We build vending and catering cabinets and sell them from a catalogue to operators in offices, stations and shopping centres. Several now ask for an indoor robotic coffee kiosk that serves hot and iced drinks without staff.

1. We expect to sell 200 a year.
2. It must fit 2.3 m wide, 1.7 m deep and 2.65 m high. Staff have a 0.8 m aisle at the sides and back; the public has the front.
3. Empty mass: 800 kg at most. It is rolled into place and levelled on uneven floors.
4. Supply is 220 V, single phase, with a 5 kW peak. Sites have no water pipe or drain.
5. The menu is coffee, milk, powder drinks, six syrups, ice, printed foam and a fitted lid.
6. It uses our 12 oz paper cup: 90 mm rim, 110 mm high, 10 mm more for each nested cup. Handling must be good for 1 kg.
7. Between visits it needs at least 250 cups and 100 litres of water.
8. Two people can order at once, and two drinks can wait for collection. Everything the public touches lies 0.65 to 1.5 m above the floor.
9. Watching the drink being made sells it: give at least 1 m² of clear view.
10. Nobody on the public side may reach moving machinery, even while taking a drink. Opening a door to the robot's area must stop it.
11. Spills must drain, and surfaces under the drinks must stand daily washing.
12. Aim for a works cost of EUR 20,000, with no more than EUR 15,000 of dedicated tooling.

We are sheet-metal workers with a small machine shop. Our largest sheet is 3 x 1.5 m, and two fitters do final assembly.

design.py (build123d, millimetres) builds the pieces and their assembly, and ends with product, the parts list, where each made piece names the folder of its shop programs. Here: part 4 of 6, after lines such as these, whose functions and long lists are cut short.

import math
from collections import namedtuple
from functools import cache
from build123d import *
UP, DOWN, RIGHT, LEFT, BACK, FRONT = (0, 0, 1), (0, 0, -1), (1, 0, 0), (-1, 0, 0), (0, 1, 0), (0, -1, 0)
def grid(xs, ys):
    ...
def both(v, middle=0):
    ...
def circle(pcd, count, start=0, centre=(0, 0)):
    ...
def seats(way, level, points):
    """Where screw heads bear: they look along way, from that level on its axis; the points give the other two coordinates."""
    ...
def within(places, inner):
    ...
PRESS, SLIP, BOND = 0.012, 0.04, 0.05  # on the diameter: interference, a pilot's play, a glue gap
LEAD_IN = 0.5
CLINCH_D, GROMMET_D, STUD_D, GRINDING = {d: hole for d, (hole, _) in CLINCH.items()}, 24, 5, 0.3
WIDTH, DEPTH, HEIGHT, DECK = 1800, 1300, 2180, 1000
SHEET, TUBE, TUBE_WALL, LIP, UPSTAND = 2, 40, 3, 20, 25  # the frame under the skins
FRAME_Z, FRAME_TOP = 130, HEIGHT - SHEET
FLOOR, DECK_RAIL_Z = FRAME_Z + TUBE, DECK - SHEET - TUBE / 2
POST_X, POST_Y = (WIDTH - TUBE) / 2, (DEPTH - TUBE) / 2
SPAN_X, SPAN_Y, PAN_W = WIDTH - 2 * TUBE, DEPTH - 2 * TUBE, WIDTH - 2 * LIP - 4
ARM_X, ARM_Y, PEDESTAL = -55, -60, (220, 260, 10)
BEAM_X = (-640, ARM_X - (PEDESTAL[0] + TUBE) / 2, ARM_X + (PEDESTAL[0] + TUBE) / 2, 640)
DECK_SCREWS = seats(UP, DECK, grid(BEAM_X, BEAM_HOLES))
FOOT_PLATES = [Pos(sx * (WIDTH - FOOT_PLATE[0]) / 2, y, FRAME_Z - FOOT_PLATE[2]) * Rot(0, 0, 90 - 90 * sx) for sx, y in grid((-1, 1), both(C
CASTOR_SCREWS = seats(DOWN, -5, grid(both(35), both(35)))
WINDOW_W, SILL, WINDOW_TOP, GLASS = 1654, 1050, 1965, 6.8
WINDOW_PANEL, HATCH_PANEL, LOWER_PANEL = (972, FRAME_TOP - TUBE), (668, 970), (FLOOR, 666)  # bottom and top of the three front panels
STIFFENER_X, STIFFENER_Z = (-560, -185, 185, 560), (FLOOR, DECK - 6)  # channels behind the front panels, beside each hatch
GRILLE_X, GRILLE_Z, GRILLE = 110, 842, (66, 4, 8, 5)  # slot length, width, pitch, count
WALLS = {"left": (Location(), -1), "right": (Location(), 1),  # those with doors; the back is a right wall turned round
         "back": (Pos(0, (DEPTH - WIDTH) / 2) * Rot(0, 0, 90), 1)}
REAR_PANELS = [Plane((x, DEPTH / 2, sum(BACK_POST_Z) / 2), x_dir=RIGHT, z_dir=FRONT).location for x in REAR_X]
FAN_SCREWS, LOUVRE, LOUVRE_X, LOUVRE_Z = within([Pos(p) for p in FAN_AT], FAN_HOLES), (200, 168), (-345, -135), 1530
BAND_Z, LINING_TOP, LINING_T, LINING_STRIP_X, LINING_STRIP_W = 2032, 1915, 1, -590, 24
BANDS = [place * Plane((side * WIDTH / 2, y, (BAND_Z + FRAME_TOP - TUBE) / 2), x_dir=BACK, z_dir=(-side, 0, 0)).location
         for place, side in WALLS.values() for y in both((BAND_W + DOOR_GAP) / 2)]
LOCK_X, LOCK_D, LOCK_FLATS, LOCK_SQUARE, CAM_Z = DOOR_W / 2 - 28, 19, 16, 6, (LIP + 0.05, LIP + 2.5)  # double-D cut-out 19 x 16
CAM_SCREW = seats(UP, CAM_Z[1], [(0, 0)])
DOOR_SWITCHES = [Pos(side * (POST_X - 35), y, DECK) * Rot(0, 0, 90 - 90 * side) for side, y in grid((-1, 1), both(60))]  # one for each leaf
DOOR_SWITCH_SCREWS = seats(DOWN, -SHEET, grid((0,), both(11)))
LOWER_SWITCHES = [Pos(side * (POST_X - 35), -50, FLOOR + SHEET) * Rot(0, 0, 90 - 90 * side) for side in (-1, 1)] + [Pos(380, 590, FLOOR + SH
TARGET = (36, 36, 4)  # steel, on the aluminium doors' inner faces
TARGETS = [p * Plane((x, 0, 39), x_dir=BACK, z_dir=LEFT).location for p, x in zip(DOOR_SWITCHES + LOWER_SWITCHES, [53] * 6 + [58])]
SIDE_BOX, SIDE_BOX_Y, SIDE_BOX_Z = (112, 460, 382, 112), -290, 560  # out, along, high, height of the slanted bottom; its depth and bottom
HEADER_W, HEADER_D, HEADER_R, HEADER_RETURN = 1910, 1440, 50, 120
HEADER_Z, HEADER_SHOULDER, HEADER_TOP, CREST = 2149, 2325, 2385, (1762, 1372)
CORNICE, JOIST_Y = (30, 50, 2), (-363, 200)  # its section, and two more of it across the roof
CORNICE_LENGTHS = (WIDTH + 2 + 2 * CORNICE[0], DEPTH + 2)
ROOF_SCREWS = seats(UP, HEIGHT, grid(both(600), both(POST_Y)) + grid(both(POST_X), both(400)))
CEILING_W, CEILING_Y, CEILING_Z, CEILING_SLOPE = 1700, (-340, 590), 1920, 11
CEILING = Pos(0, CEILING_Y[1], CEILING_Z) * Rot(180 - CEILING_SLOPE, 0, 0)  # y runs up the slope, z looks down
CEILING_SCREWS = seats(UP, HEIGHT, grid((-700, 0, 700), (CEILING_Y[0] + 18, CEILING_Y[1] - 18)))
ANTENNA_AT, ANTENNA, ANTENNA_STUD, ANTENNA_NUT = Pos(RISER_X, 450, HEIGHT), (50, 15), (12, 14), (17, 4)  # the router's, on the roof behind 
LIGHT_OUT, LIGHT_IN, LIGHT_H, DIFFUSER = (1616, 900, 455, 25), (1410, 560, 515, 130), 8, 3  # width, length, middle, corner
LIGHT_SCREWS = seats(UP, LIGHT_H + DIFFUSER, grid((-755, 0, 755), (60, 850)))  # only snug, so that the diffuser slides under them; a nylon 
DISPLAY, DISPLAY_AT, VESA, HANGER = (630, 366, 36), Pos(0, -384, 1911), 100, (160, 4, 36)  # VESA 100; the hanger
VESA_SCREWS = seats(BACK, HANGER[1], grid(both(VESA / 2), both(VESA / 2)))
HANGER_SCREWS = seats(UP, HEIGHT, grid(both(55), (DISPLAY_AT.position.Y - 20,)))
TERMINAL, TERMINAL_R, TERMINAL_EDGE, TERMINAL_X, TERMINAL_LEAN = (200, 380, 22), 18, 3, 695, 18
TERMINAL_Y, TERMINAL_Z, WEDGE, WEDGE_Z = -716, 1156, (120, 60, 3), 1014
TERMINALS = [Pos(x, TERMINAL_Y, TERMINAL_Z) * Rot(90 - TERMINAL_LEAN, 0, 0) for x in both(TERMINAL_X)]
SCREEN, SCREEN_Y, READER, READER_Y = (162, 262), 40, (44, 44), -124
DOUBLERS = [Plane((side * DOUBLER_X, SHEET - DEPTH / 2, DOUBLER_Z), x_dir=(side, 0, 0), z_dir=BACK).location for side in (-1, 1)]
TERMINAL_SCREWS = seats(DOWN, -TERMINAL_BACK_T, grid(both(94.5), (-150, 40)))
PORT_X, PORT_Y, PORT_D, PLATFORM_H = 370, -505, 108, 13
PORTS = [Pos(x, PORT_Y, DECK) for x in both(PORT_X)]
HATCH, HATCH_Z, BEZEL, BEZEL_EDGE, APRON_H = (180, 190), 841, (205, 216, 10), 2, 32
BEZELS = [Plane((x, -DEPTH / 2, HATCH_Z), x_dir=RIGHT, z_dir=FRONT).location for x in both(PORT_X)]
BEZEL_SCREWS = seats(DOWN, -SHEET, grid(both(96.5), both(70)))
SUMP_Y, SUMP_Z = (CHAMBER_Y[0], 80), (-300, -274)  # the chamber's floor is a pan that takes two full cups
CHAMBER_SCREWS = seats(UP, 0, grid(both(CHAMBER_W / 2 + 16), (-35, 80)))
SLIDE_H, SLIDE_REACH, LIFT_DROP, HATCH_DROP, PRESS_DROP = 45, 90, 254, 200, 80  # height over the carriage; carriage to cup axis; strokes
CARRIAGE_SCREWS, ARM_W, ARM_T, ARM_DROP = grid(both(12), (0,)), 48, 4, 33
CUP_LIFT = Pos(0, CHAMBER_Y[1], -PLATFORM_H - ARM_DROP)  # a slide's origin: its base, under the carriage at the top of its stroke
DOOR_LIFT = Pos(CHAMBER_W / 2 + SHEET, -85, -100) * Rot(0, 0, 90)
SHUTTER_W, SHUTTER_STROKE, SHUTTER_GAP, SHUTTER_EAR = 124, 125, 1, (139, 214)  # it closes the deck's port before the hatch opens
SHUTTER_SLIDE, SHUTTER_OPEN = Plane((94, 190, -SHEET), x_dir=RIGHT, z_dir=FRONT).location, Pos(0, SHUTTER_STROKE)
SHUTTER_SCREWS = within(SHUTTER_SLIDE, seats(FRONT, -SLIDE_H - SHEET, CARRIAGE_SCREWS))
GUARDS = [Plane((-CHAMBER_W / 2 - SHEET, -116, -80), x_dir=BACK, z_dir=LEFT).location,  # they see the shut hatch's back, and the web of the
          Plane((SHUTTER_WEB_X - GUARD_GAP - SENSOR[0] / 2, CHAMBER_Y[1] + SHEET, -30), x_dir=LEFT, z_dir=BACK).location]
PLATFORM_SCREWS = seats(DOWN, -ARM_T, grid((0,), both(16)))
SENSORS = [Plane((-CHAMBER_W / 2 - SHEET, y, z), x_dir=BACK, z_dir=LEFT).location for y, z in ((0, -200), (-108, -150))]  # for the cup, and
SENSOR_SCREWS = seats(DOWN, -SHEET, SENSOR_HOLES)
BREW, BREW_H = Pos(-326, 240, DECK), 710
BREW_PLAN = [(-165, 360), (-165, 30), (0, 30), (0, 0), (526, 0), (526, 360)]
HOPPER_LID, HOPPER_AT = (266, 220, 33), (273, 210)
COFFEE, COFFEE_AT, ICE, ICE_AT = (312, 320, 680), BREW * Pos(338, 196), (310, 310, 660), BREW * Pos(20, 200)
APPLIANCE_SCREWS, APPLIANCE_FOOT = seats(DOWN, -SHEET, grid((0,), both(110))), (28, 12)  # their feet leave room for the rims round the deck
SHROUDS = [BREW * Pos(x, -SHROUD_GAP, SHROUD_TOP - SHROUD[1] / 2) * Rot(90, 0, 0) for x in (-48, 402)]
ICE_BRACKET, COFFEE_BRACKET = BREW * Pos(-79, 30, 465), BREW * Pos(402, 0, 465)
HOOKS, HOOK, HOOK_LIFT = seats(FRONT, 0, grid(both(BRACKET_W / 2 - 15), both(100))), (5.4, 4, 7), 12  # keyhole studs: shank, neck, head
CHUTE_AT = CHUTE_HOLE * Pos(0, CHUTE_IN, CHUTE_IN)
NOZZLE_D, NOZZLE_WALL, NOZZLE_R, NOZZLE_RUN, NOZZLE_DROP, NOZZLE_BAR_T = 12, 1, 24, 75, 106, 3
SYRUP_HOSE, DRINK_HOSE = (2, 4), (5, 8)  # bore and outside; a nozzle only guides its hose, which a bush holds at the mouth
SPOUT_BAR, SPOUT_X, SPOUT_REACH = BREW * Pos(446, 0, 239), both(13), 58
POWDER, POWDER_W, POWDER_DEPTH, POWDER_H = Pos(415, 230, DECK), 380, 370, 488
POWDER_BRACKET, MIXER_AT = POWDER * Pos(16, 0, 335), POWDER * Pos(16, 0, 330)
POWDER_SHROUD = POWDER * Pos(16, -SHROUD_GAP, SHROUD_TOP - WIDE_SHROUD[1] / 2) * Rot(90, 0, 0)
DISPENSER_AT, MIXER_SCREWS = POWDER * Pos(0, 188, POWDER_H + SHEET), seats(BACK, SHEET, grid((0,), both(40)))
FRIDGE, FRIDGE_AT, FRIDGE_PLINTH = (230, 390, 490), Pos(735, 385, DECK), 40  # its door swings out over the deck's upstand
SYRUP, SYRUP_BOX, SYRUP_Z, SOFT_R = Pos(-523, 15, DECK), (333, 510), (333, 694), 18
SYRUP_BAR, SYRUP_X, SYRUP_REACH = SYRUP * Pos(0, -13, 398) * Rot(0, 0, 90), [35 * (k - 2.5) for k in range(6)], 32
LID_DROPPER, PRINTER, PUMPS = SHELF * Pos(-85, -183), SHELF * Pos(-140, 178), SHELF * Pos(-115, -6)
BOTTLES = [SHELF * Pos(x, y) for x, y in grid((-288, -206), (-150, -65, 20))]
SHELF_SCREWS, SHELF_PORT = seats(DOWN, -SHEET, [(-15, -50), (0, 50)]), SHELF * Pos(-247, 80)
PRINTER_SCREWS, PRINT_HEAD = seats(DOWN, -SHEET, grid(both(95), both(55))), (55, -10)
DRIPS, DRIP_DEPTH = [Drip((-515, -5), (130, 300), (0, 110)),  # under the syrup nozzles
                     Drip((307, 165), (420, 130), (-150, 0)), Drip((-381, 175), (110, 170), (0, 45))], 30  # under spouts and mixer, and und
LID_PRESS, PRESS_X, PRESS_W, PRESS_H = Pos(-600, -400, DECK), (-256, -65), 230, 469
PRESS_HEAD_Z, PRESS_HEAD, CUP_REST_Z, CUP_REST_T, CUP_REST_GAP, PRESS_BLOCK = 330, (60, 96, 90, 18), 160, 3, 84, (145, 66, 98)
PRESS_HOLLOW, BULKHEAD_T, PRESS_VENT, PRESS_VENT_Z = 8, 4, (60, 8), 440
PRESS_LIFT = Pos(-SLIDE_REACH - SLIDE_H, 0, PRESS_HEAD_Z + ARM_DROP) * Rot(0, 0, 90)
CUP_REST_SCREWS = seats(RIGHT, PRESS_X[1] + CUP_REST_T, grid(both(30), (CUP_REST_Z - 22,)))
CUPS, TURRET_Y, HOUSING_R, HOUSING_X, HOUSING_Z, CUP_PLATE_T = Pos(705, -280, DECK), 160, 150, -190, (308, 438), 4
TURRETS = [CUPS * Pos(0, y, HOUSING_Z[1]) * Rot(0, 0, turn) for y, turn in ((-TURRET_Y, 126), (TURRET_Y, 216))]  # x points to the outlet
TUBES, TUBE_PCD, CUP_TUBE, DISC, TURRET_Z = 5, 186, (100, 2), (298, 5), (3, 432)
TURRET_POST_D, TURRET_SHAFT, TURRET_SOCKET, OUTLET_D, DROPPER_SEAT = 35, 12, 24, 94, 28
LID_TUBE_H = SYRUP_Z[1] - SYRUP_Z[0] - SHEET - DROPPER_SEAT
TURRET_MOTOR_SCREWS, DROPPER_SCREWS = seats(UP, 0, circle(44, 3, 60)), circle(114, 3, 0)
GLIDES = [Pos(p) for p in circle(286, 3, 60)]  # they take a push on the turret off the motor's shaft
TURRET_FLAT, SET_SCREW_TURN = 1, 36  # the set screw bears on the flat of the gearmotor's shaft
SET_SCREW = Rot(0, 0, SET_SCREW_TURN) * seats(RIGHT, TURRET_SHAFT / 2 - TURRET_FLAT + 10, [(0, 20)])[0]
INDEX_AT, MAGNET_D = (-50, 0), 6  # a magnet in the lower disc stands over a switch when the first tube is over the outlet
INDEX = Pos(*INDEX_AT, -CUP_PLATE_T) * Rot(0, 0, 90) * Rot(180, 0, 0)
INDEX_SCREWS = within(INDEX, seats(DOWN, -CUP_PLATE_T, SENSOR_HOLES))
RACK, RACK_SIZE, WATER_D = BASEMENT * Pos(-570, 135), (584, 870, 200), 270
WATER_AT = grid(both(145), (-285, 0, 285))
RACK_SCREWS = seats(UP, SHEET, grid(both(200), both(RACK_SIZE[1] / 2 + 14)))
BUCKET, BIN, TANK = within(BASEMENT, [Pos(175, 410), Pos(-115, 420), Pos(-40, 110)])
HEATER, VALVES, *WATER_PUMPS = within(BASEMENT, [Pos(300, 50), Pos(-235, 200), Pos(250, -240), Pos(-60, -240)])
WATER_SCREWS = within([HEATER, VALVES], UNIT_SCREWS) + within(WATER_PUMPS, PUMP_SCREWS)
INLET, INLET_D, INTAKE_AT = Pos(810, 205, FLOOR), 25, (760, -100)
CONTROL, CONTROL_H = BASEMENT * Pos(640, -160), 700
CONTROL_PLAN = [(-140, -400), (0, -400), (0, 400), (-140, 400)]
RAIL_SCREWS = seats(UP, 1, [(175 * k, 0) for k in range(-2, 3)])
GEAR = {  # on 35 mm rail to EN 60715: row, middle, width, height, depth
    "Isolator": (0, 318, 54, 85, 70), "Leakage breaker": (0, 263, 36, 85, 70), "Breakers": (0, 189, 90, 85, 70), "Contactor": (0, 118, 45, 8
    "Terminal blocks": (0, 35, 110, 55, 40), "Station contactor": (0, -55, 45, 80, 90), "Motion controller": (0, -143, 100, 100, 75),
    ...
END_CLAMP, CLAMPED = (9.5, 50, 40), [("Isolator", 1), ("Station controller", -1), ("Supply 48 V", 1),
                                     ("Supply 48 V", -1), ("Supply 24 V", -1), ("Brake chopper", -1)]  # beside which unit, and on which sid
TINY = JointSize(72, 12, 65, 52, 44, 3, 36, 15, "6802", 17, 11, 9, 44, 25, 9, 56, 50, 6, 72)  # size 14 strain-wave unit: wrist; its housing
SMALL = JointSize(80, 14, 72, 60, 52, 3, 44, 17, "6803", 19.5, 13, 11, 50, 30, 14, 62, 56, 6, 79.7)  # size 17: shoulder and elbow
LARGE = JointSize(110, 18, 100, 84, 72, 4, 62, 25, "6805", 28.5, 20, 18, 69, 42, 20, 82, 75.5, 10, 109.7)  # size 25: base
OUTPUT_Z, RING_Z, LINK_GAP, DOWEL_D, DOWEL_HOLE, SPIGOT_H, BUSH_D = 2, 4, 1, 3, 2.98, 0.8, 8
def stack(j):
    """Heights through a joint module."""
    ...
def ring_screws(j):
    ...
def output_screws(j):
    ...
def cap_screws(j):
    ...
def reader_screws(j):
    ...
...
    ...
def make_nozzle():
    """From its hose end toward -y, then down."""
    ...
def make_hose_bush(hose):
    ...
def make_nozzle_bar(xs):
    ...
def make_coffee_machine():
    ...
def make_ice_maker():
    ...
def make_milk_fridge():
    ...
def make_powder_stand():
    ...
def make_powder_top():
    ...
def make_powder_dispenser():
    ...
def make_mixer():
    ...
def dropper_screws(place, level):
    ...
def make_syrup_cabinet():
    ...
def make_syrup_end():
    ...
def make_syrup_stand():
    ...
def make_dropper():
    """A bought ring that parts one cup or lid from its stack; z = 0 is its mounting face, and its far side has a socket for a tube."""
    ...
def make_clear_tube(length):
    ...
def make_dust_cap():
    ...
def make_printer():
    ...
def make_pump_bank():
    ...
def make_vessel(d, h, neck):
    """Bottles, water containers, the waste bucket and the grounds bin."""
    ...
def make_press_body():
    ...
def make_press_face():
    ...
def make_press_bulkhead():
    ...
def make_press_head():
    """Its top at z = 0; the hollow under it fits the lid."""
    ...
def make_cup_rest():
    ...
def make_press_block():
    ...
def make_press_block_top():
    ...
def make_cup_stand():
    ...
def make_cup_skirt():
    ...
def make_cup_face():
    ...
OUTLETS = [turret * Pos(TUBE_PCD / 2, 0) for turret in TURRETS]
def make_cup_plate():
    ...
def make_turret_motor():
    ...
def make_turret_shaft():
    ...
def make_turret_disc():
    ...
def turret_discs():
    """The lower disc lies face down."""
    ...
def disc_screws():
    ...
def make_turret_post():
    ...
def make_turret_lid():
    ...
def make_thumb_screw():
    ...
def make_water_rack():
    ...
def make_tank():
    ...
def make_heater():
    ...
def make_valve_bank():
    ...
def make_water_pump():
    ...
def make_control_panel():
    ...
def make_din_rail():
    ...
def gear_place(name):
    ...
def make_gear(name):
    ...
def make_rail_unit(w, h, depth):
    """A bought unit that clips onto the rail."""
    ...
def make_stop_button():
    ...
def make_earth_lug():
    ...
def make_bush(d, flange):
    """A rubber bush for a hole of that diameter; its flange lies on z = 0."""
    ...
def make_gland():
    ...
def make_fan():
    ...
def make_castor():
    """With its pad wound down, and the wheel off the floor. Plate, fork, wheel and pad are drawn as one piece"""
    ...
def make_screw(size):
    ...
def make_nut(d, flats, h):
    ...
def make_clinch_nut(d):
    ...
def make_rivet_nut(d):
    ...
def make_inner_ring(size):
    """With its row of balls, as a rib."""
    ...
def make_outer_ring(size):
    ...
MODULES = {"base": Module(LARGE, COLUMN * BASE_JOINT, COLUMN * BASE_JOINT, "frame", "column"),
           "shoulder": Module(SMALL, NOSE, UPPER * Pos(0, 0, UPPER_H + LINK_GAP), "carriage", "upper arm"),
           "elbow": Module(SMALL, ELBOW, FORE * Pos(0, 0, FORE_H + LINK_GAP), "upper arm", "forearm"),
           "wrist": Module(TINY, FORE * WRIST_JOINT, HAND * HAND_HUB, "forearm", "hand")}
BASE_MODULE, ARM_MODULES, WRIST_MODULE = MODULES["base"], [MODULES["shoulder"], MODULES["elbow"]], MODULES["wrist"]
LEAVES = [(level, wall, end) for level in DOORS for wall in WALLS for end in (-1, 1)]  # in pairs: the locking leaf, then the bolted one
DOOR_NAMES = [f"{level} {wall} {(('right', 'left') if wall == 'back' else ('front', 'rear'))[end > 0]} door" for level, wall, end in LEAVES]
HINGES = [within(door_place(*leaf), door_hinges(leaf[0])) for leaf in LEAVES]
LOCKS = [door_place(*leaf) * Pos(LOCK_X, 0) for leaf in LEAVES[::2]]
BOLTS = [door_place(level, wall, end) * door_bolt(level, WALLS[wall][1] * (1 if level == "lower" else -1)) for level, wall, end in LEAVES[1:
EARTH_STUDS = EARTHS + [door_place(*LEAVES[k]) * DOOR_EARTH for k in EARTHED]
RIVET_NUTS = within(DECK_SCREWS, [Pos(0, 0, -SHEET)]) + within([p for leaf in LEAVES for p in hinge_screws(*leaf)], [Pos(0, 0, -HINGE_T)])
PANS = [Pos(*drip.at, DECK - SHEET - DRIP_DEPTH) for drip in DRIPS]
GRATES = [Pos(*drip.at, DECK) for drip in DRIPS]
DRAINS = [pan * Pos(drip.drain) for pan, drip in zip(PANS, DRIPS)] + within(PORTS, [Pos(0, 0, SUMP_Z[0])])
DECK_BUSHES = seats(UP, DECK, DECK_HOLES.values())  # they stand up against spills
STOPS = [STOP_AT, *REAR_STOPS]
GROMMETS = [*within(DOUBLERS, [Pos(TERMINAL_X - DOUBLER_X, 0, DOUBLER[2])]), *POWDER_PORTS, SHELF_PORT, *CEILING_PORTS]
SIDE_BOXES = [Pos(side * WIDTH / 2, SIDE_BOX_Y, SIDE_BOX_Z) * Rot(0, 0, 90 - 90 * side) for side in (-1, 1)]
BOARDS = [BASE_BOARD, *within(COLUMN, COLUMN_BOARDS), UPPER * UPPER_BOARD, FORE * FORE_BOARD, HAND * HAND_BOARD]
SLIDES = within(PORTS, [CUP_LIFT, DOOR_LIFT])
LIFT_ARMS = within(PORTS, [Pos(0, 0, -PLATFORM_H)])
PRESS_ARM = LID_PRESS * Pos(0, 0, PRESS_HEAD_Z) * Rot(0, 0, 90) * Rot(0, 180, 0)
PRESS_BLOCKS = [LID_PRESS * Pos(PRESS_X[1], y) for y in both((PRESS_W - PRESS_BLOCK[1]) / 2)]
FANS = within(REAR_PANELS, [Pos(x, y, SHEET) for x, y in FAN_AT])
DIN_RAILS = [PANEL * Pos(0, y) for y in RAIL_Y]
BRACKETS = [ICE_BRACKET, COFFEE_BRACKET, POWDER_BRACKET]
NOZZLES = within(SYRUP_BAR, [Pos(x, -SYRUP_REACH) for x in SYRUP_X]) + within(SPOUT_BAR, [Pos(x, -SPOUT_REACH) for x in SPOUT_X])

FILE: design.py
LIFT_AXES = [COLUMN * Pos(0, y) for y in (SCREW_Y, SCREW_Y + LIFT_BELT_SPAN)]
PULLEYS = {"lift screw": (SCREW_END, LIFT_AXES[0] * Pos(0, 0, LIFT_PULLEY_Z)), "lift rotor": (SERVO_SHAFT, LIFT_AXES[1] * Pos(0, 0, LIFT_PULLEY_Z))}  # by body: bore and place
PINS = [COLUMN * Pos(*p, z - PIN[1] / 2) for points, z in ((COLLAR_PINS, FOOT_Z), (SPINE_PINS, SPINE_Z[0]), (SPINE_PINS, SPINE_Z[1])) for p in points]


def module_bearings(module):
    return [module.place * Pos(0, 0, z) for z in (stack(module.size).bearing, stack(module.size).cap)]


BEARING_PLACES = {"6803": [p for m in ARM_MODULES for p in module_bearings(m)],
                  "6805": module_bearings(BASE_MODULE), "6802": module_bearings(WRIST_MODULE),
                  "6001": [LIFT_AXES[0] * Pos(0, 0, HEAD_TOP - z) for z in (16, 8)], "6800": [LIFT_AXES[0] * Pos(0, 0, SPINE_Z[0] - 5)]}
CAP, BUTTON, SUNK, GRUB = "ISO4762 M", "ISO7380 M", "ISO10642 M", "ISO4026 M"
ARM_SCREWS = seats(FRONT, SLIDE_REACH - ARM_T, [(x, z - ARM_DROP) for x, z in CARRIAGE_SCREWS])
SCREWS = {  # each set: its size, the body it moves with, and its seats. All on the arm, the slides and the turrets are set with threadlocker
    **{f"{name} ring": (CAP + {3: "3x25", 4: "4x30"}[m.size.screw], m.carrier, within(m.place, ring_screws(m.size))) for name, m in MODULES.items()},
    **{f"{name} output": (CAP + f"{m.size.screw}x16", m.driven, within(m.output, output_screws(m.size))) for name, m in MODULES.items()},
    **{f"{name} cap": (CAP + {3: "3x10", 4: "3x12"}[m.size.screw], m.carrier, within(m.place, cap_screws(m.size))) for name, m in MODULES.items()},
    **{f"{name} reader": (CAP + "2.5x8", m.carrier, within(m.place, reader_screws(m.size))) for name, m in MODULES.items()},
    "arm base": (CAP + "8x25", "frame", within(COLUMN, BASE_SCREWS)),
    "column foot": (CAP + "5x20", "column", within(COLUMN, FOOT_SCREWS)),
    "spine foot": (CAP + "5x16", "column", within(COLUMN, SPINE_FOOT_SCREWS)),
    "spine head": (CAP + "5x25", "column", within(COLUMN, SPINE_HEAD_SCREWS)),
    "guides": (CAP + "3x12", "column", within(COLUMN, GUIDE_SCREWS)),
    "servo": (CAP + "4x12", "column", within(COLUMN * SERVO_AT, SERVO_SCREWS)),
    "servo plate": (CAP + "4x12", "column", within(COLUMN * SERVO_AT, SERVO_PLATE_SCREWS)),
    "retainer": (BUTTON + "4x10", "column", within(COLUMN, RETAINER_SCREWS)),
    "limits": (BUTTON + "3x10", "column", within(within(COLUMN, LIMITS), LIMIT_SCREWS)),
    "column boards": (CAP + "3x12", "column", within(BOARDS[1:3], BOARD_SCREWS)),
    "shell": (SUNK + "3x10", "column", within(COLUMN, SHELL_SCREWS)),
    "blocks": (BUTTON + "3x12", "carriage", within(COLUMN, BLOCK_SCREWS)),
    "ball nut": (CAP + "5x20", "carriage", within(COLUMN, NUT_SCREWS)),
    "nut block": (CAP + "4x16", "carriage", within(COLUMN, NUT_BLOCK_SCREWS)),
    "tongues": (CAP + "4x35", "carriage", within(NOSE, TONGUE_SCREWS)),
    "nose cover": (SUNK + "3x8", "carriage", within(NOSE, NOSE_COVER_SCREWS)),
    "upper cover": (SUNK + "3x8", "upper arm", within(UPPER, UPPER_COVER_SCREWS)),
    "elbow cover": (SUNK + "3x8", "upper arm", within(UPPER, ELBOW_COVER_SCREWS)),
    "wrist cover": (SUNK + "3x8", "forearm", within(FORE, WRIST_COVER_SCREWS)),
    "fore cover": (SUNK + "3x8", "forearm", within(FORE, FORE_COVER_SCREWS)),
    "hand cover": (SUNK + "3x8", "hand", within(HAND, HAND_COVER_SCREWS)),
    **{f"{body} board": (BUTTON + "3x6", body, within(BOARDS[k], BOARD_SCREWS)) for body, k in (("frame", 0), ("upper arm", 3), ("forearm", 4), ("hand", 5))},
    **{f"{body} pulley": (GRUB + f"4x{PULLEY_SCREW}", body, within(place, pulley_screw(bore))) for body, (bore, place) in PULLEYS.items()},
    "jaw rail": (CAP + "3x8", "hand", within(HAND, JAW_RAIL_SCREWS)),
    "grip motor": (CAP + "3x8", "hand", within(HAND, GRIP_MOTOR_SCREWS)),
    **{f"{name} finger": (CAP + "3x12", f"{name} finger", within(HAND, jaw_screws(side))) for name, side in (("left", 1), ("right", -1))},
    **{f"{name} rack": (BUTTON + "3x10", f"{name} finger", within(HAND, rack_screws(side))) for name, side in (("left", 1), ("right", -1))},
    "castors": (CAP + "8x16", "frame", within(FOOT_PLATES, CASTOR_SCREWS)),
    "fans": (BUTTON + "4x10", "frame", within(REAR_PANELS, FAN_SCREWS)),
    "door switches": (BUTTON + "4x10", "frame", within(DOOR_SWITCHES, DOOR_SWITCH_SCREWS)),
    "lower switches": (BUTTON + "4x10", "frame", within(LOWER_SWITCHES, DOOR_SWITCH_SCREWS)),
    **{f"{name} hinges": (BUTTON + "5x12", "frame", hinge_screws(*leaf)) for name, leaf in zip(DOOR_NAMES, LEAVES)},
    **{f"{name} cam": (BUTTON + "4x10", f"{name} lock", within(lock, CAM_SCREW)) for name, lock in zip(DOOR_NAMES[::2], LOCKS)},
    "deck": (BUTTON + "5x16", "frame", DECK_SCREWS),
    "roof": (BUTTON + "6x16", "frame", ROOF_SCREWS),
    "ceiling": (BUTTON + "5x10", "frame", CEILING_SCREWS + HANGER_SCREWS),
    "light": (BUTTON + "4x16", "frame", within(CEILING, LIGHT_SCREWS)),
    "display": (BUTTON + "4x10", "frame", within(DISPLAY_AT, VESA_SCREWS)),
    "terminals": (BUTTON + "4x12", "frame", within(TERMINALS, TERMINAL_SCREWS)),
    "bezels": (BUTTON + "3x8", "frame", within(BEZELS, BEZEL_SCREWS)),
    **{f"{name} {what}": (size, f"{name} {body}" if body else "frame", within(port, places))
       for name, port in zip(("left", "right"), PORTS) for what, size, body, places in (
        ("chamber", BUTTON + "4x10", "", CHAMBER_SCREWS), ("slides", BUTTON + "5x10", "", within([CUP_LIFT, DOOR_LIFT], slide_screws(LIFT_DROP))),
        ("sensors", BUTTON + "3x8", "", within(SENSORS + GUARDS, SENSOR_SCREWS)), ("hatch door", BUTTON + "4x10", "hatch", door_carriage_screws()),
        ("shutter slide", BUTTON + "5x10", "", within(SHUTTER_SLIDE, slide_screws(SHUTTER_STROKE))), ("shutter", BUTTON + "4x10", "shutter", within(SHUTTER_OPEN, SHUTTER_SCREWS)),
        ("lift arm", CAP + "4x12", "cup lift", within(Pos(0, 0, -PLATFORM_H), ARM_SCREWS)),
        ("platform", CAP + "4x12", "cup lift", within(Pos(0, 0, -PLATFORM_H), PLATFORM_SCREWS)))},
    "stands": (BUTTON + "5x10", "frame", sum(STAND_SCREWS.values(), [])),
    "appliances": (BUTTON + "6x12", "frame", deck_screws()[6]),
    "spout bar": (BUTTON + "4x10", "frame", within(SPOUT_BAR, bar_screws(SPOUT_X))),
    "mixer": (BUTTON + "4x10", "frame", within(MIXER_AT, MIXER_SCREWS)),
    "dispenser": (BUTTON + "6x12", "frame", within(DISPENSER_AT, APPLIANCE_SCREWS)),
    "syrup bar": (BUTTON + "4x10", "frame", within(SYRUP_BAR, bar_screws(SYRUP_X))),
    "shelf": (BUTTON + "4x10", "frame", dropper_screws(LID_DROPPER, -SHEET) + within(PRINTER, PRINTER_SCREWS) + within(PUMPS, SHELF_SCREWS)),
    "press slide": (BUTTON + "5x12", "frame", within(LID_PRESS * PRESS_LIFT, slide_screws(PRESS_DROP, BULKHEAD_T))),
    "cup rest": (BUTTON + "5x10", "frame", within(LID_PRESS, CUP_REST_SCREWS)),
    "press arm": (CAP + "4x12", "press head", within(PRESS_ARM, ARM_SCREWS)),
    "press head": (CAP + "4x12", "press head", within(PRESS_ARM, PLATFORM_SCREWS)),
    "cup plate": (SUNK + "4x12", "frame", within(TURRETS, TURRET_MOTOR_SCREWS) + dropper_screws(OUTLETS, 0)),

    "index switches": (SUNK + "3x10", "frame", within(TURRETS, INDEX_SCREWS)),
    **{f"{name} discs": (SUNK + "4x12", f"{name} turret", within(turret, disc_screws())) for name, turret in zip(("front", "rear"), TURRETS)},
    **{f"{name} post": (GRUB + "5x10", f"{name} turret", [turret * SET_SCREW]) for name, turret in zip(("front", "rear"), TURRETS)},
    "rack": (BUTTON + "5x10", "frame", within(RACK, RACK_SCREWS)),
    "water units": (BUTTON + "5x10", "frame", WATER_SCREWS),
    "control panel": (BUTTON + "5x10", "frame", within(CONTROL, stand_screws(CONTROL_PLAN))),
    "rails": (BUTTON + "5x10", "frame", within(DIN_RAILS, RAIL_SCREWS))}
SCREW_NAMES = {size: {CAP: "Cap", BUTTON: "Button", SUNK: "Countersunk", GRUB: "Set"}[size[:size.index("M") + 1]] + " screw " + size.split()[1]
               for size, _, _ in SCREWS.values()}


def all_screws(size):
    return [place * make_screw(size) for kind, _, places in SCREWS.values() if kind == size for place in places]


def behind(screws, grip=2 * SHEET):
    return within(screws, [Pos(0, 0, -grip) * Rot(180, 0, 0)])


CLINCHED = {  # by thread: the sheets that carry clinch nuts, and where
    4: {"Ceiling-1": behind(SCREWS["light"][2], LIGHT_H + DIFFUSER + SHEET),
        "Chamber-1": behind(SCREWS["left chamber"][2]), "Chamber-2": behind(SCREWS["right chamber"][2]),
        "Brew cabinet-1": behind(SCREWS["spout bar"][2], NOZZLE_BAR_T + SHEET), "Syrup cabinet-1": behind(SCREWS["syrup bar"][2], NOZZLE_BAR_T + SHEET)},
    5: {"Floor pan-1": behind(SCREWS["rack"][2]) + behind(SCREWS["water units"][2], 3 + SHEET), "Ceiling-1": behind(CEILING_SCREWS),
        "Press face-1": behind(SCREWS["cup rest"][2], CUP_REST_T + SHEET),
        "Control panel-1": behind(SCREWS["control panel"][2]) + behind(SCREWS["rails"][2], 1 + SHEET),
        **{f"{stand}-1": behind(screws) for stand, screws in STAND_SCREWS.items()},
        "Display hanger-1": behind(HANGER_SCREWS, SHEET + HANGER[1])}}


if __name__ == "__main__":
    assembly = Compound(children=[
        *[post_place(wall, end) * make_post() for wall, end in grid(("left", "right"), (-1, 1))],  # Post
        *[post_place("back", end) * make_back_post() for end in (-1, 1)],  # Back post
        *[Pos(0, s * y, z) * make_long_rail() for y, z in ((POST_Y, FRAME_Z + TUBE / 2), (POST_Y - TUBE, DECK_RAIL_Z)) for s in (-1, 1)],  # Long rail
        *[Pos(x, 0, z) * Rot(0, 0, 90) * make_side_rail() for x, z in grid((-POST_X, *BEAM_X, POST_X), (FRAME_Z + TUBE / 2,))],  # Side rail
        *[door_rail_place(wall) * make_door_rail() for wall in WALLS],  # Door rail
        *[Pos(0, y, FRAME_TOP - TUBE / 2) * make_long_top_rail() for y in both(POST_Y)],  # Long top rail
        *[Pos(x, 0, FRAME_TOP - TUBE / 2) * Rot(0, 0, 90) * make_side_top_rail() for x in both(POST_X)],  # Side top rail
        *[Pos(x, 0, DECK_RAIL_Z) * Rot(0, 0, 90) * make_deck_beam() for x in BEAM_X],  # Deck beam
        *[Pos(x, ARM_Y, (FLOOR + SHEET + DECK_RAIL_Z - TUBE / 2) / 2) * Rot(0, 90, 0) * make_strut() for x in BEAM_X[1:3]],  # Strut
        COLUMN * make_pedestal(),  # Pedestal-1
        *[p * make_foot_plate() for p in FOOT_PLATES],  # Foot plate
        *[p * make_castor() for p in FOOT_PLATES],  # Castor
        *[p * make_rivet_nut(5) for p in RIVET_NUTS],  # Rivet nut M5
        *[p * Pos(0, 0, -SHEET) * make_rivet_nut(6) for p in ROOF_SCREWS],  # Rivet nut M6
        Pos(0, 0, FLOOR) * make_floor(),  # Floor pan-1
        *[Rot(0, 0, a) * Pos(0, -DEPTH / 2) * make_skirt() for a in (0, 180)],  # Skirt
        front_panel(WINDOW_PANEL) * make_window_panel(),  # Window panel-1
        *[p * make_doubler() for p in DOUBLERS],  # Doubler
        front_panel(HATCH_PANEL) * make_hatch_panel(),  # Hatch panel-1
        *[p * make_hatch_apron() for p in BEZELS],  # Hatch apron
        front_panel(LOWER_PANEL) * make_lower_panel(),  # Lower panel-1
        *[Pos(x, -DEPTH / 2) * make_stiffener() for x in STIFFENER_X],  # Stiffener
        Pos(0, -DEPTH / 2) * make_kick_panel(),  # Kick panel-1
        *[p * make_rear_panel() for p in REAR_PANELS],  # Rear panel
        *[p * make_fan() for p in FANS],  # Fan
        *[p * make_side_band() for p in BANDS],  # Side band
        Pos(0, SPAN_Y / 2, DECK) * make_lining(),  # Lining-1
        Pos(LINING_STRIP_X, SPAN_Y / 2 - LINING_T, DECK) * make_lining_strip(),  # Lining strip-1
        Pos(0, SHEET + (GLASS - DEPTH) / 2, SILL - 18) * make_plain(WINDOW_W + 36, GLASS, WINDOW_TOP - SILL + 36),  # Window glass-1
        *[Pos(x, SHEET + GLASS + 5 - DEPTH / 2, SILL - 10) * make_plain(30, 10, WINDOW_TOP - SILL + 20) for x in both(WINDOW_W / 2 - 8)],  # Light strip
        *[Pos(x, SHEET + 12 - DEPTH / 2, GRILLE_Z - 26) * make_plain(84, 24, 52) for x in both(GRILLE_X)],  # Loudspeaker
        *[door_place("upper", wall, -1) * make_door("upper", True) for wall in WALLS],  # Upper front door
        *[door_place("upper", wall, 1) * make_door("upper", False) for wall in ("left", "right")],  # Upper rear door
        door_place("upper", "back", 1) * make_louvred_door(),  # Louvred door-1
        *[door_place("lower", wall, -1) * make_door("lower", True) for wall in WALLS],  # Lower front door
        *[door_place("lower", wall, 1) * make_door("lower", False) for wall in WALLS],  # Lower rear door
        *[p * make_hinge_leaf(-1) for p in sum(HINGES, [])],  # Hinge post leaf
        *[p * make_hinge_leaf(1) for p in sum(HINGES, [])],  # Hinge door leaf
        *[p * make_lock_body() for p in LOCKS],  # Lock body
        *[p * make_lock_barrel() for p in LOCKS],  # Lock barrel
        *[p * make_lock_cam() for p in LOCKS],  # Lock cam
        *[p * make_ring(LOCK_D, 27, SHEET, SHEET + 4) for p in LOCKS],  # Lock ring
        *[p * make_bolt_guide() for p in BOLTS],  # Bolt guide
        *[p * make_bolt() for p in BOLTS],  # Door bolt
        *[p * make_door_switch() for p in DOOR_SWITCHES + LOWER_SWITCHES],  # Door switch
        *[p * make_plain(*TARGET) for p in TARGETS],  # Switch target
        *[p * make_side_box() for p in SIDE_BOXES],  # Side box
        *[p * make_side_box_end() for p in within(SIDE_BOXES, [Pos(0, y) for y in both((SIDE_BOX[1] - SHEET) / 2)])],  # Side box end
        Pos(0, 0, FRAME_TOP) * make_roof(),  # Roof-1
        ANTENNA_AT * make_antenna(),  # Antenna-1
        ANTENNA_AT * Pos(0, 0, -SHEET - ANTENNA_NUT[1]) * make_nut(ANTENNA_STUD[0], *ANTENNA_NUT),  # Antenna nut-1
        *[Rot(0, 0, a) * Pos(0, -HEADER_D / 2, HEADER_Z) * make_header() for a in (0, 180)],  # Header
        *[Rot(0, 0, a) * Pos(HEADER_W / 2, 0, HEADER_Z) * make_header_side() for a in (0, 180)],  # Header side
        *[Pos(0, y, z) * make_cornice(CORNICE_LENGTHS[0]) for y, z in grid(both((DEPTH + CORNICE[0]) / 2 + 1), (FRAME_TOP - CORNICE[1] / 2,)) + grid(JOIST_Y, (HEIGHT + CORNICE[1] / 2,))],  # Long cornice
        *[Pos(x, 0, FRAME_TOP - CORNICE[1] / 2) * Rot(0, 0, 90) * make_cornice(CORNICE_LENGTHS[1]) for x in both((WIDTH + CORNICE[0]) / 2 + 1)],  # Side cornice
        Pos(0, CEILING_Y[1], CEILING_Z) * make_ceiling(),  # Ceiling-1
        CEILING * make_ceiling_light(),  # Ceiling light-1
        CEILING * make_diffuser(),  # Diffuser-1
        DISPLAY_AT * make_display_hanger(),  # Display hanger-1
        DISPLAY_AT * make_display(),  # Menu display-1
        *[Pos(x, -DEPTH / 2, WEDGE_Z) * Rot(0, 0, -90) * make_terminal_wedge() for x in both(TERMINAL_X)],  # Terminal wedge
        *[p * make_terminal_back() for p in TERMINALS],  # Terminal back
        *[p * make_terminal_case() for p in TERMINALS],  # Terminal case
        *[p * Pos(0, SCREEN_Y) * make_terminal_insert(SCREEN, 12) for p in TERMINALS],  # Touch screen
        *[p * Pos(0, READER_Y) * make_terminal_insert(READER, 10) for p in TERMINALS],  # Code reader
        Pos(0, 0, DECK - SHEET) * make_deck(),  # Deck-1
        PANS[0] * make_drip_pan(DRIPS[0]),  # Drip pan-1
        PANS[1] * make_drip_pan(DRIPS[1]),  # Brew pan-1
        PANS[2] * make_drip_pan(DRIPS[2]),  # Ice pan-1
        GRATES[0] * make_drip_grate(DRIPS[0]),  # Drip grate-1
        GRATES[1] * make_drip_grate(DRIPS[1]),  # Brew grate-1
        GRATES[2] * make_drip_grate(DRIPS[2]),  # Ice grate-1
        *[Pos(*p, DECK) * make_deck_collar() for p in COLLAR_HOLES],  # Deck collar
        *[p * make_port_ring() for p in PORTS],  # Port ring
        *[p * make_drain_tail() for p in DRAINS],  # Drain tail
        *[p * make_bush(DECK_HOLE_D, 10) for p in DECK_BUSHES],  # Deck bush
        *[p * make_bush(GROMMET_D, 2) for p in GROMMETS],  # Grommet
        *[p * make_chamber() for p in PORTS],  # Chamber
        *[p * Pos(0, sum(SUMP_Y) / 2, SUMP_Z[0]) * make_chamber_floor() for p in PORTS],  # Chamber floor
        *[p * make_slide(LIFT_DROP) for p in SLIDES],  # Long slide
        *[p * make_slide_carriage() for p in SLIDES],  # Long slide carriage
        *[p * make_slide_arm() for p in (*LIFT_ARMS, PRESS_ARM)],  # Slide arm
        *[p * make_platform() for p in LIFT_ARMS],  # Cup platform
        *[p * make_hatch_door() for p in PORTS],  # Hatch door
        *[p * make_sensor() for p in within(PORTS, SENSORS)],  # Chamber sensor
        *[p * make_safety_edge() for p in PORTS],  # Safety edge
        *[p * make_sensor() for p in within(PORTS, GUARDS)],  # Guard switch
        *[p * make_slide(SHUTTER_STROKE) for p in SHUTTER_SLIDES],  # Shutter slide
        *[p * SHUTTER_OPEN * SHUTTER_SLIDE * make_slide_carriage() for p in PORTS],  # Shutter slide carriage
        *[p * SHUTTER_OPEN * make_shutter() for p in PORTS],  # Shutter
        *[p * make_bezel() for p in BEZELS],  # Hatch bezel
        *[Pos(x, -DEPTH / 2 - BEZEL[2], HATCH_Z - HATCH[1] / 2 - 10) * make_hatch_lip() for x in both(PORT_X)],  # Hatch lip
        BREW * make_brew_cabinet(),  # Brew cabinet-1
        BREW * Pos(0, 0, BREW_H) * make_brew_top(),  # Brew top-1
        BREW * Pos(*HOPPER_AT, BREW_H + SHEET + HOPPER_LID[2]) * Rot(180, 0, 0) * make_hopper_lid(),  # Hopper lid-1
        COFFEE_AT * make_coffee_machine(),  # Coffee machine-1
        ICE_AT * make_ice_maker(),  # Ice maker-1
        CHUTE_AT * Rot(135, 0, 0) * make_ice_chute(),  # Ice chute-1
        ICE_BRACKET * make_shroud_bracket(BREW_PLAN[1][1]),  # Deep shroud bracket-1
        *[p * make_shroud_bracket(0) for p in BRACKETS[1:]],  # Shroud bracket
        *[p * make_hook() for p in within(BRACKETS, HOOKS)],  # Keyhole stud
        *[p * make_shroud() for p in SHROUDS],  # Shroud
        POWDER_SHROUD * make_wide_shroud(),  # Wide shroud-1
        *[p * make_nozzle() for p in NOZZLES],  # Nozzle
        *[p * make_hose_bush(SYRUP_HOSE) for p in NOZZLES[:6]],  # Syrup hose bush
        *[p * make_hose_bush(DRINK_HOSE) for p in NOZZLES[6:]],  # Drink hose bush
        SYRUP_BAR * make_nozzle_bar(SYRUP_X),  # Syrup bar-1
        SPOUT_BAR * make_nozzle_bar(SPOUT_X),  # Spout bar-1
        POWDER * make_powder_stand(),  # Powder stand-1
        POWDER * Pos(0, 0, POWDER_H) * make_powder_top(),  # Powder top-1
        DISPENSER_AT * make_powder_dispenser(),  # Powder dispenser-1
        MIXER_AT * make_mixer(),  # Mixer-1
        FRIDGE_AT * make_milk_fridge(),  # Milk fridge-1
        SYRUP * make_syrup_stand(),  # Syrup stand-1
        SYRUP * make_syrup_cabinet(),  # Syrup cabinet-1
        *[SYRUP * Pos(0, y) * make_syrup_end() for y in both((SYRUP_BOX[1] - SHEET) / 2)],  # Syrup end
        LID_DROPPER * make_dropper(),  # Lid dropper-1
        LID_DROPPER * Pos(0, 0, DROPPER_SEAT) * make_clear_tube(LID_TUBE_H),  # Lid tube-1
        LID_DROPPER * Pos(0, 0, DROPPER_SEAT + LID_TUBE_H) * make_dust_cap(),  # Dust cap-1
        PRINTER * make_printer(),  # Foam printer-1
        PUMPS * make_pump_bank(),  # Syrup pumps-1
        *[p * make_vessel(78, 280, 30) for p in BOTTLES],  # Syrup bottle
        LID_PRESS * make_press_body(),  # Press body-1
        LID_PRESS * make_press_face(),  # Press face-1
        LID_PRESS * make_press_bulkhead(),  # Press bulkhead-1
        LID_PRESS * PRESS_LIFT * make_slide(PRESS_DROP),  # Short slide-1
        LID_PRESS * PRESS_LIFT * make_slide_carriage(),  # Short slide carriage-1
        LID_PRESS * Pos(0, 0, PRESS_HEAD_Z) * make_press_head(),  # Press head-1
        LID_PRESS * make_cup_rest(),  # Cup rest-1
        *[p * make_press_block() for p in PRESS_BLOCKS],  # Press block
        *[p * make_press_block_top() for p in PRESS_BLOCKS],  # Press block top
        CUPS * make_cup_stand(),  # Cup stand-1
        CUPS * make_cup_skirt(),  # Cup housing skirt-1
        CUPS * make_cup_face(),  # Cup housing face-1
        CUPS * make_cup_plate(),  # Cup plate-1
        *[p * Pos(0, 0, -CUP_PLATE_T) * Rot(180, 0, 0) * make_dropper() for p in OUTLETS],  # Cup dropper
        *[p * make_turret_motor() for p in TURRETS],  # Turret gearmotor
        *[p * Rot(0, 0, SET_SCREW_TURN) * make_turret_shaft() for p in TURRETS],  # Turret gearmotor shaft
        *[p * make_turret_post() for p in TURRETS],  # Turret post
        *[p * make_pin(10, 0, TURRET_Z[0] - 0.5) for p in within(TURRETS, GLIDES)],  # Glide
        *[p * make_turret_disc() for p in within(TURRETS, turret_discs())],  # Turret disc
        *[p * Pos(*INDEX_AT, TURRET_Z[0]) * make_pin(MAGNET_D, 0, DISC[1]) for p in TURRETS],  # Index magnet
        *[p * INDEX * make_sensor() for p in TURRETS],  # Index switch
        *[p * make_clear_tube(TURRET_Z[1] - TURRET_Z[0]) for p in within(TURRETS, [Pos(x, y, TURRET_Z[0]) for x, y in circle(TUBE_PCD, TUBES)])],  # Cup tube
        *[p * Pos(0, 0, TURRET_Z[1]) * make_turret_lid() for p in TURRETS],  # Turret lid
        *[p * Pos(0, 0, TURRET_Z[1] + COVER_T) * make_thumb_screw() for p in TURRETS],  # Thumb screw
        RACK * make_water_rack(),  # Water rack-1
        *[RACK * Pos(x, y) * make_vessel(WATER_D, 490, 55) for x, y in WATER_AT],  # Water container
        BUCKET * make_vessel(330, 400, 200),  # Waste bucket-1
        BIN * make_vessel(200, 600, 190),  # Grounds bin-1
        VALVES * make_valve_bank(),  # Valve bank-1
        TANK * make_tank(),  # Transfer tank-1
        HEATER * make_heater(),  # Filter and heater-1
        *[p * make_water_pump() for p in WATER_PUMPS],  # Water pump
        INLET * make_gland(),  # Mains gland-1
        INLET * Pos(0, 0, SHEET) * make_nut(INLET_D, 30, 6),  # Gland nut-1
        CONTROL * make_control_panel(),  # Control panel-1
        *[p * make_din_rail() for p in DIN_RAILS],  # Top-hat rail
        *[gear_place(name) * Pos(side * (GEAR[name][2] + END_CLAMP[0]) / 2, 0) * make_rail_unit(*END_CLAMP) for name, side in CLAMPED],  # End clamp
        gear_place("Isolator") * make_gear("Isolator"),  # Isolator-1
        gear_place("Leakage breaker") * make_gear("Leakage breaker"),  # Leakage breaker-1
        gear_place("Breakers") * make_gear("Breakers"),  # Breakers-1
        gear_place("Contactor") * make_gear("Contactor"),  # Contactor-1
        gear_place("Station contactor") * make_gear("Station contactor"),  # Station contactor-1
        gear_place("Safety relay") * make_gear("Safety relay"),  # Safety relay-1
        gear_place("Terminal blocks") * make_gear("Terminal blocks"),  # Terminal blocks-1
        gear_place("Motion controller") * make_gear("Motion controller"),  # Motion controller-1
        gear_place("Station controller") * make_gear("Station controller"),  # Station controller-1
        gear_place("Supply 48 V") * make_gear("Supply 48 V"),  # Supply 48 V-1
        gear_place("Supply 24 V") * make_gear("Supply 24 V"),  # Supply 24 V-1
        gear_place("Supply 12 V") * make_gear("Supply 12 V"),  # Supply 12 V-1
        gear_place("Fuses") * make_gear("Fuses"),  # Fuses-1
        gear_place("Brake chopper") * make_gear("Brake chopper"),  # Brake chopper-1
        gear_place("Computer") * make_gear("Computer"),  # Computer-1
        gear_place("Router") * make_gear("Router"),  # Router-1
        *[p * Pos(0, 0, -SHEET) * make_pin(STUD_D, 0, 16) for p in EARTH_STUDS],  # Earth stud
        *[p * make_ring(5.3, 10, 0, 0.6) for p in EARTH_STUDS],  # Earth lock washer
        *[p * Pos(0, 0, 0.6) * make_earth_lug() for p in EARTH_STUDS],  # Earth lug
        *[p * Pos(0, 0, 1.4) * make_nut(STUD_D, 8, 4.7) for p in EARTH_STUDS],  # Earth nut
        *[p * make_stop_button() for p in STOPS],  # Stop button
        *[p * Pos(0, 0, -SHEET - 5) * make_nut(22, 27, 5) for p in STOPS],  # Stop button nut
        COLUMN * make_arm_base(),  # Arm base-1
        BASE_MODULE.place * make_joint_housing(LARGE),  # Base joint housing-1
        BASE_MODULE.place * make_joint_cap(LARGE),  # Base joint cap-1
        BASE_MODULE.place * make_rotor_shaft(LARGE),  # Base joint shaft-1
        BASE_MODULE.place * make_stator(LARGE),  # Base joint stator-1
        BASE_MODULE.place * make_rotor(LARGE),  # Base joint rotor-1
        BASE_MODULE.place * make_encoder_ring(LARGE),  # Base joint encoder ring-1
        BASE_MODULE.place * make_encoder_reader(LARGE),  # Base joint encoder reader-1
        BASE_MODULE.place * make_reducer_ring(LARGE),  # Base joint reducer ring-1
        BASE_MODULE.place * make_wave_generator(LARGE),  # Base joint wave generator-1
        BASE_MODULE.output * make_reducer_output(LARGE),  # Base joint reducer output-1
        BASE_MODULE.output * make_cable_tube(LARGE),  # Base joint cable tube-1
        BASE_MODULE.place * make_wave_washer(LARGE),  # Base joint wave washer-1
        BASE_MODULE.place * make_ring(LARGE.out_d - 0.6, LARGE.ring_d + SLIP + 0.04, LEAD_IN, RING_Z),  # Base seal-1
        *[m.place * make_joint_housing(SMALL) for m in ARM_MODULES],  # Joint housing
        *[m.place * make_joint_cap(SMALL) for m in ARM_MODULES],  # Joint cap
        *[m.place * make_rotor_shaft(SMALL) for m in ARM_MODULES],  # Joint shaft
        *[m.place * make_stator(SMALL) for m in ARM_MODULES],  # Joint stator
        *[m.place * make_rotor(SMALL) for m in ARM_MODULES],  # Joint rotor
        *[m.place * make_encoder_ring(SMALL) for m in ARM_MODULES],  # Joint encoder ring
        *[m.place * make_encoder_reader(SMALL) for m in ARM_MODULES],  # Joint encoder reader
        *[m.place * make_reducer_ring(SMALL) for m in ARM_MODULES],  # Joint reducer ring
        *[m.place * make_wave_generator(SMALL) for m in ARM_MODULES],  # Joint wave generator
        *[m.output * make_reducer_output(SMALL) for m in ARM_MODULES],  # Joint reducer output
        *[m.output * make_cable_tube(SMALL) for m in ARM_MODULES],  # Joint cable tube
        *[m.place * make_wave_washer(SMALL) for m in ARM_MODULES],  # Joint wave washer
        WRIST_MODULE.place * make_joint_housing(TINY),  # Wrist joint housing-1
        WRIST_MODULE.place * make_joint_cap(TINY),  # Wrist joint cap-1
        WRIST_MODULE.place * make_rotor_shaft(TINY),  # Wrist joint shaft-1
        WRIST_MODULE.place * make_stator(TINY),  # Wrist joint stator-1
        WRIST_MODULE.place * make_rotor(TINY),  # Wrist joint rotor-1
        WRIST_MODULE.place * make_encoder_ring(TINY),  # Wrist joint encoder ring-1
        WRIST_MODULE.place * make_encoder_reader(TINY),  # Wrist joint encoder reader-1
        WRIST_MODULE.place * make_reducer_ring(TINY),  # Wrist joint reducer ring-1
        WRIST_MODULE.place * make_wave_generator(TINY),  # Wrist joint wave generator-1
        WRIST_MODULE.output * make_reducer_output(TINY),  # Wrist joint reducer output-1
        WRIST_MODULE.output * make_cable_tube(TINY),  # Wrist joint cable tube-1
        WRIST_MODULE.place * make_wave_washer(TINY),  # Wrist joint wave washer-1
        *[m.output * Pos(*dowel_at(m.size), OUTPUT_Z - 6) * make_pin(DOWEL_D, 0, 10) for m in MODULES.values()],  # Dowel
        *[m.place * Pos(lead_x(m.size), 0, stack(m.size).lid) * make_ring(BUSH_D - 2, BUSH_D + 0.1, -6, 0) for m in MODULES.values()],  # Lead bush
        *[p * make_inner_ring("6803") for p in BEARING_PLACES["6803"]],  # Bearing 6803 inner
        *[p * make_outer_ring("6803") for p in BEARING_PLACES["6803"]],  # Bearing 6803 outer
        *[p * make_inner_ring("6805") for p in BEARING_PLACES["6805"]],  # Bearing 6805 inner
        *[p * make_outer_ring("6805") for p in BEARING_PLACES["6805"]],  # Bearing 6805 outer
        *[p * make_inner_ring("6001") for p in BEARING_PLACES["6001"]],  # Bearing 6001 inner
        *[p * make_outer_ring("6001") for p in BEARING_PLACES["6001"]],  # Bearing 6001 outer
        *[p * make_inner_ring("6800") for p in BEARING_PLACES["6800"]],  # Bearing 6800 inner
        *[p * make_outer_ring("6800") for p in BEARING_PLACES["6800"]],  # Bearing 6800 outer
        *[p * make_inner_ring("6802") for p in BEARING_PLACES["6802"]],  # Bearing 6802 inner
        *[p * make_outer_ring("6802") for p in BEARING_PLACES["6802"]],  # Bearing 6802 outer
        COLUMN * make_collar(),  # Collar-1
        COLUMN * make_column_foot(),  # Column foot-1
        COLUMN * make_spine(),  # Spine-1
        COLUMN * make_column_head(),  # Column head-1
        *[p * make_pin(PIN[0], 0, PIN[1]) for p in PINS],  # Column dowel
        COLUMN * make_column_shell(),  # Column shell-1

        COLUMN * make_column_cap(),  # Column cap-1
        COLUMN * Pos(0, -COLUMN_FLAT, BROW[3]) * Rot(90, 0, 0) * make_brow(),  # Brow-1
        *[COLUMN * Pos(x, 0) * make_guide_rail() for x in both(GUIDE_X)],  # Guide rail
        *[COLUMN * Pos(x, 0, z) * make_guide_block() for x, z in grid(both(GUIDE_X), BLOCK_Z)],  # Guide block
        COLUMN * make_ball_screw(),  # Ball screw-1
        COLUMN * make_ball_nut(),  # Ball nut-1
        LIFT_AXES[0] * Pos(0, 0, HEAD_TOP) * make_nut(12, 18, 6),  # Bearing nut-1
        COLUMN * make_nut_block(),  # Nut block-1
        COLUMN * make_slider(),  # Slider-1
        COLUMN * SERVO_AT * make_lift_servo(),  # Lift servo-1
        COLUMN * SERVO_AT * make_servo_shaft(),  # Lift servo shaft-1
        COLUMN * SERVO_AT * make_servo_plate(),  # Servo plate-1
        COLUMN * make_retainer(),  # Bearing retainer-1
        PULLEYS["lift rotor"][1] * make_pulley(SERVO_SHAFT),  # Servo pulley-1
        PULLEYS["lift screw"][1] * make_pulley(SCREW_END),  # Lift pulley-1
        LIFT_AXES[0] * Pos(0, 0, LIFT_PULLEY_Z + 2) * Rot(0, 0, 90) * make_belt(LIFT_PULLEY_D, LIFT_PULLEY_D, LIFT_BELT_SPAN, 10, 1.6),  # Lift belt-1
        *[COLUMN * Pos(0, sum(SLIDER_Y) / 2, z) * Rot(turn, 0, 0) * make_pin(BUFFER[0], -BUFFER[1], 0) for z, turn in ((SPINE_Z[0], 180), (SPINE_Z[1], 0))],  # Buffer
        *[p * make_limit_switch() for p in within(COLUMN, LIMITS)],  # Limit switch
        *[p * make_drive_board() for p in BOARDS],  # Drive board
        *[p * CHIP_AT * make_plain(*CHIP) for p in BOARDS],  # Bridge chip
        *[p * SINK_AT * make_heat_sink(*LARGE_SINK) for p in BOARDS[:2]],  # Large heat sink
        *[p * SINK_AT * make_heat_sink(*SMALL_SINK) for p in BOARDS[2:]],  # Small heat sink
        *[p * make_ring(3.2, 6, -4, 0) for p in within(BOARDS[1:3], [Pos(*h) for h in BOARD_HOLES])],  # Board spacer
        *[p * make_ring(3, STANDOFF_D, 0, STANDOFF) for p in within(BOARDS[:1] + BOARDS[3:], [Pos(*h, -STANDOFF) for h in BOARD_HOLES])],  # Standoff
        NOSE * make_carriage_nose(),  # Carriage nose-1
        NOSE * make_nose_cover(),  # Nose cover-1
        UPPER * make_upper_arm(),  # Upper arm-1
        UPPER * make_upper_cover(),  # Upper arm cover-1
        UPPER * make_elbow_cover(),  # Elbow cover-1
        FORE * make_forearm(),  # Forearm-1
        FORE * make_fore_cover(),  # Forearm cover-1
        FORE * make_wrist_cover(),  # Wrist cover-1
        HAND * make_hand(),  # Hand-1
        HAND * make_hand_cover(),  # Hand cover-1
        HAND * make_jaw_rail(),  # Jaw rail-1
        *[HAND * Pos(JAW_RAIL_X, s * JAW_Y) * make_jaw_block() for s in (1, -1)],  # Jaw block
        HAND * make_grip_motor(),  # Gripper motor-1
        HAND * Pos(GEAR_X, 0) * make_grip_shaft(),  # Gripper motor shaft-1
        HAND * Pos(GEAR_X, 0) * make_pinion(),  # Pinion-1
        *[HAND * Pos(GEAR_X, 0) * Rot(0, 0, a) * make_rack() for a in (0, 180)],  # Rack
        HAND * make_finger(1),  # Left finger-1
        HAND * make_finger(-1),  # Right finger-1
        *[HAND * Pos(0, 0, sum(JAW_Z) / 2) * Rot(a, 0, 0) * make_finger_pad() for a in (0, 180)],  # Finger pad
        *[p * make_clinch_nut(4) for p in sum(CLINCHED[4].values(), [])],  # Clinch nut M4
        *[p * make_clinch_nut(5) for p in sum(CLINCHED[5].values(), [])],  # Clinch nut M5
        *all_screws(CAP + "2.5x8"),  # Cap screw M2.5x8
        *all_screws(CAP + "3x8"),  # Cap screw M3x8
        *all_screws(CAP + "3x10"),  # Cap screw M3x10
        *all_screws(CAP + "3x12"),  # Cap screw M3x12
        *all_screws(CAP + "3x16"),  # Cap screw M3x16
        *all_screws(CAP + "3x25"),  # Cap screw M3x25
        *all_screws(CAP + "4x12"),  # Cap screw M4x12
        *all_screws(CAP + "4x16"),  # Cap screw M4x16
        *all_screws(CAP + "4x30"),  # Cap screw M4x30
        *all_screws(CAP + "4x35"),  # Cap screw M4x35
        *all_screws(CAP + "5x16"),  # Cap screw M5x16
        *all_screws(CAP + "5x20"),  # Cap screw M5x20
        *all_screws(CAP + "5x25"),  # Cap screw M5x25
        *all_screws(CAP + "8x16"),  # Cap screw M8x16
        *all_screws(CAP + "8x25"),  # Cap screw M8x25
        *all_screws(BUTTON + "3x6"),  # Button screw M3x6
        *all_screws(BUTTON + "3x8"),  # Button screw M3x8
        *all_screws(BUTTON + "3x10"),  # Button screw M3x10
        *all_screws(BUTTON + "3x12"),  # Button screw M3x12
        *all_screws(BUTTON + "4x10"),  # Button screw M4x10
        *all_screws(BUTTON + "4x12"),  # Button screw M4x12
        *all_screws(BUTTON + "4x16"),  # Button screw M4x16
        *all_screws(BUTTON + "5x10"),  # Button screw M5x10
        *all_screws(BUTTON + "5x12"),  # Button screw M5x12
        *all_screws(BUTTON + "5x16"),  # Button screw M5x16
        *all_screws(BUTTON + "6x12"),  # Button screw M6x12
        *all_screws(BUTTON + "6x16"),  # Button screw M6x16
        *all_screws(SUNK + "3x8"),  # Countersunk screw M3x8
        *all_screws(SUNK + "3x10"),  # Countersunk screw M3x10
        *all_screws(SUNK + "4x12"),  # Countersunk screw M4x12
        *all_screws(GRUB + "4x6"),  # Set screw M4x6
        *all_screws(GRUB + "5x10"),  # Set screw M5x10
    ])
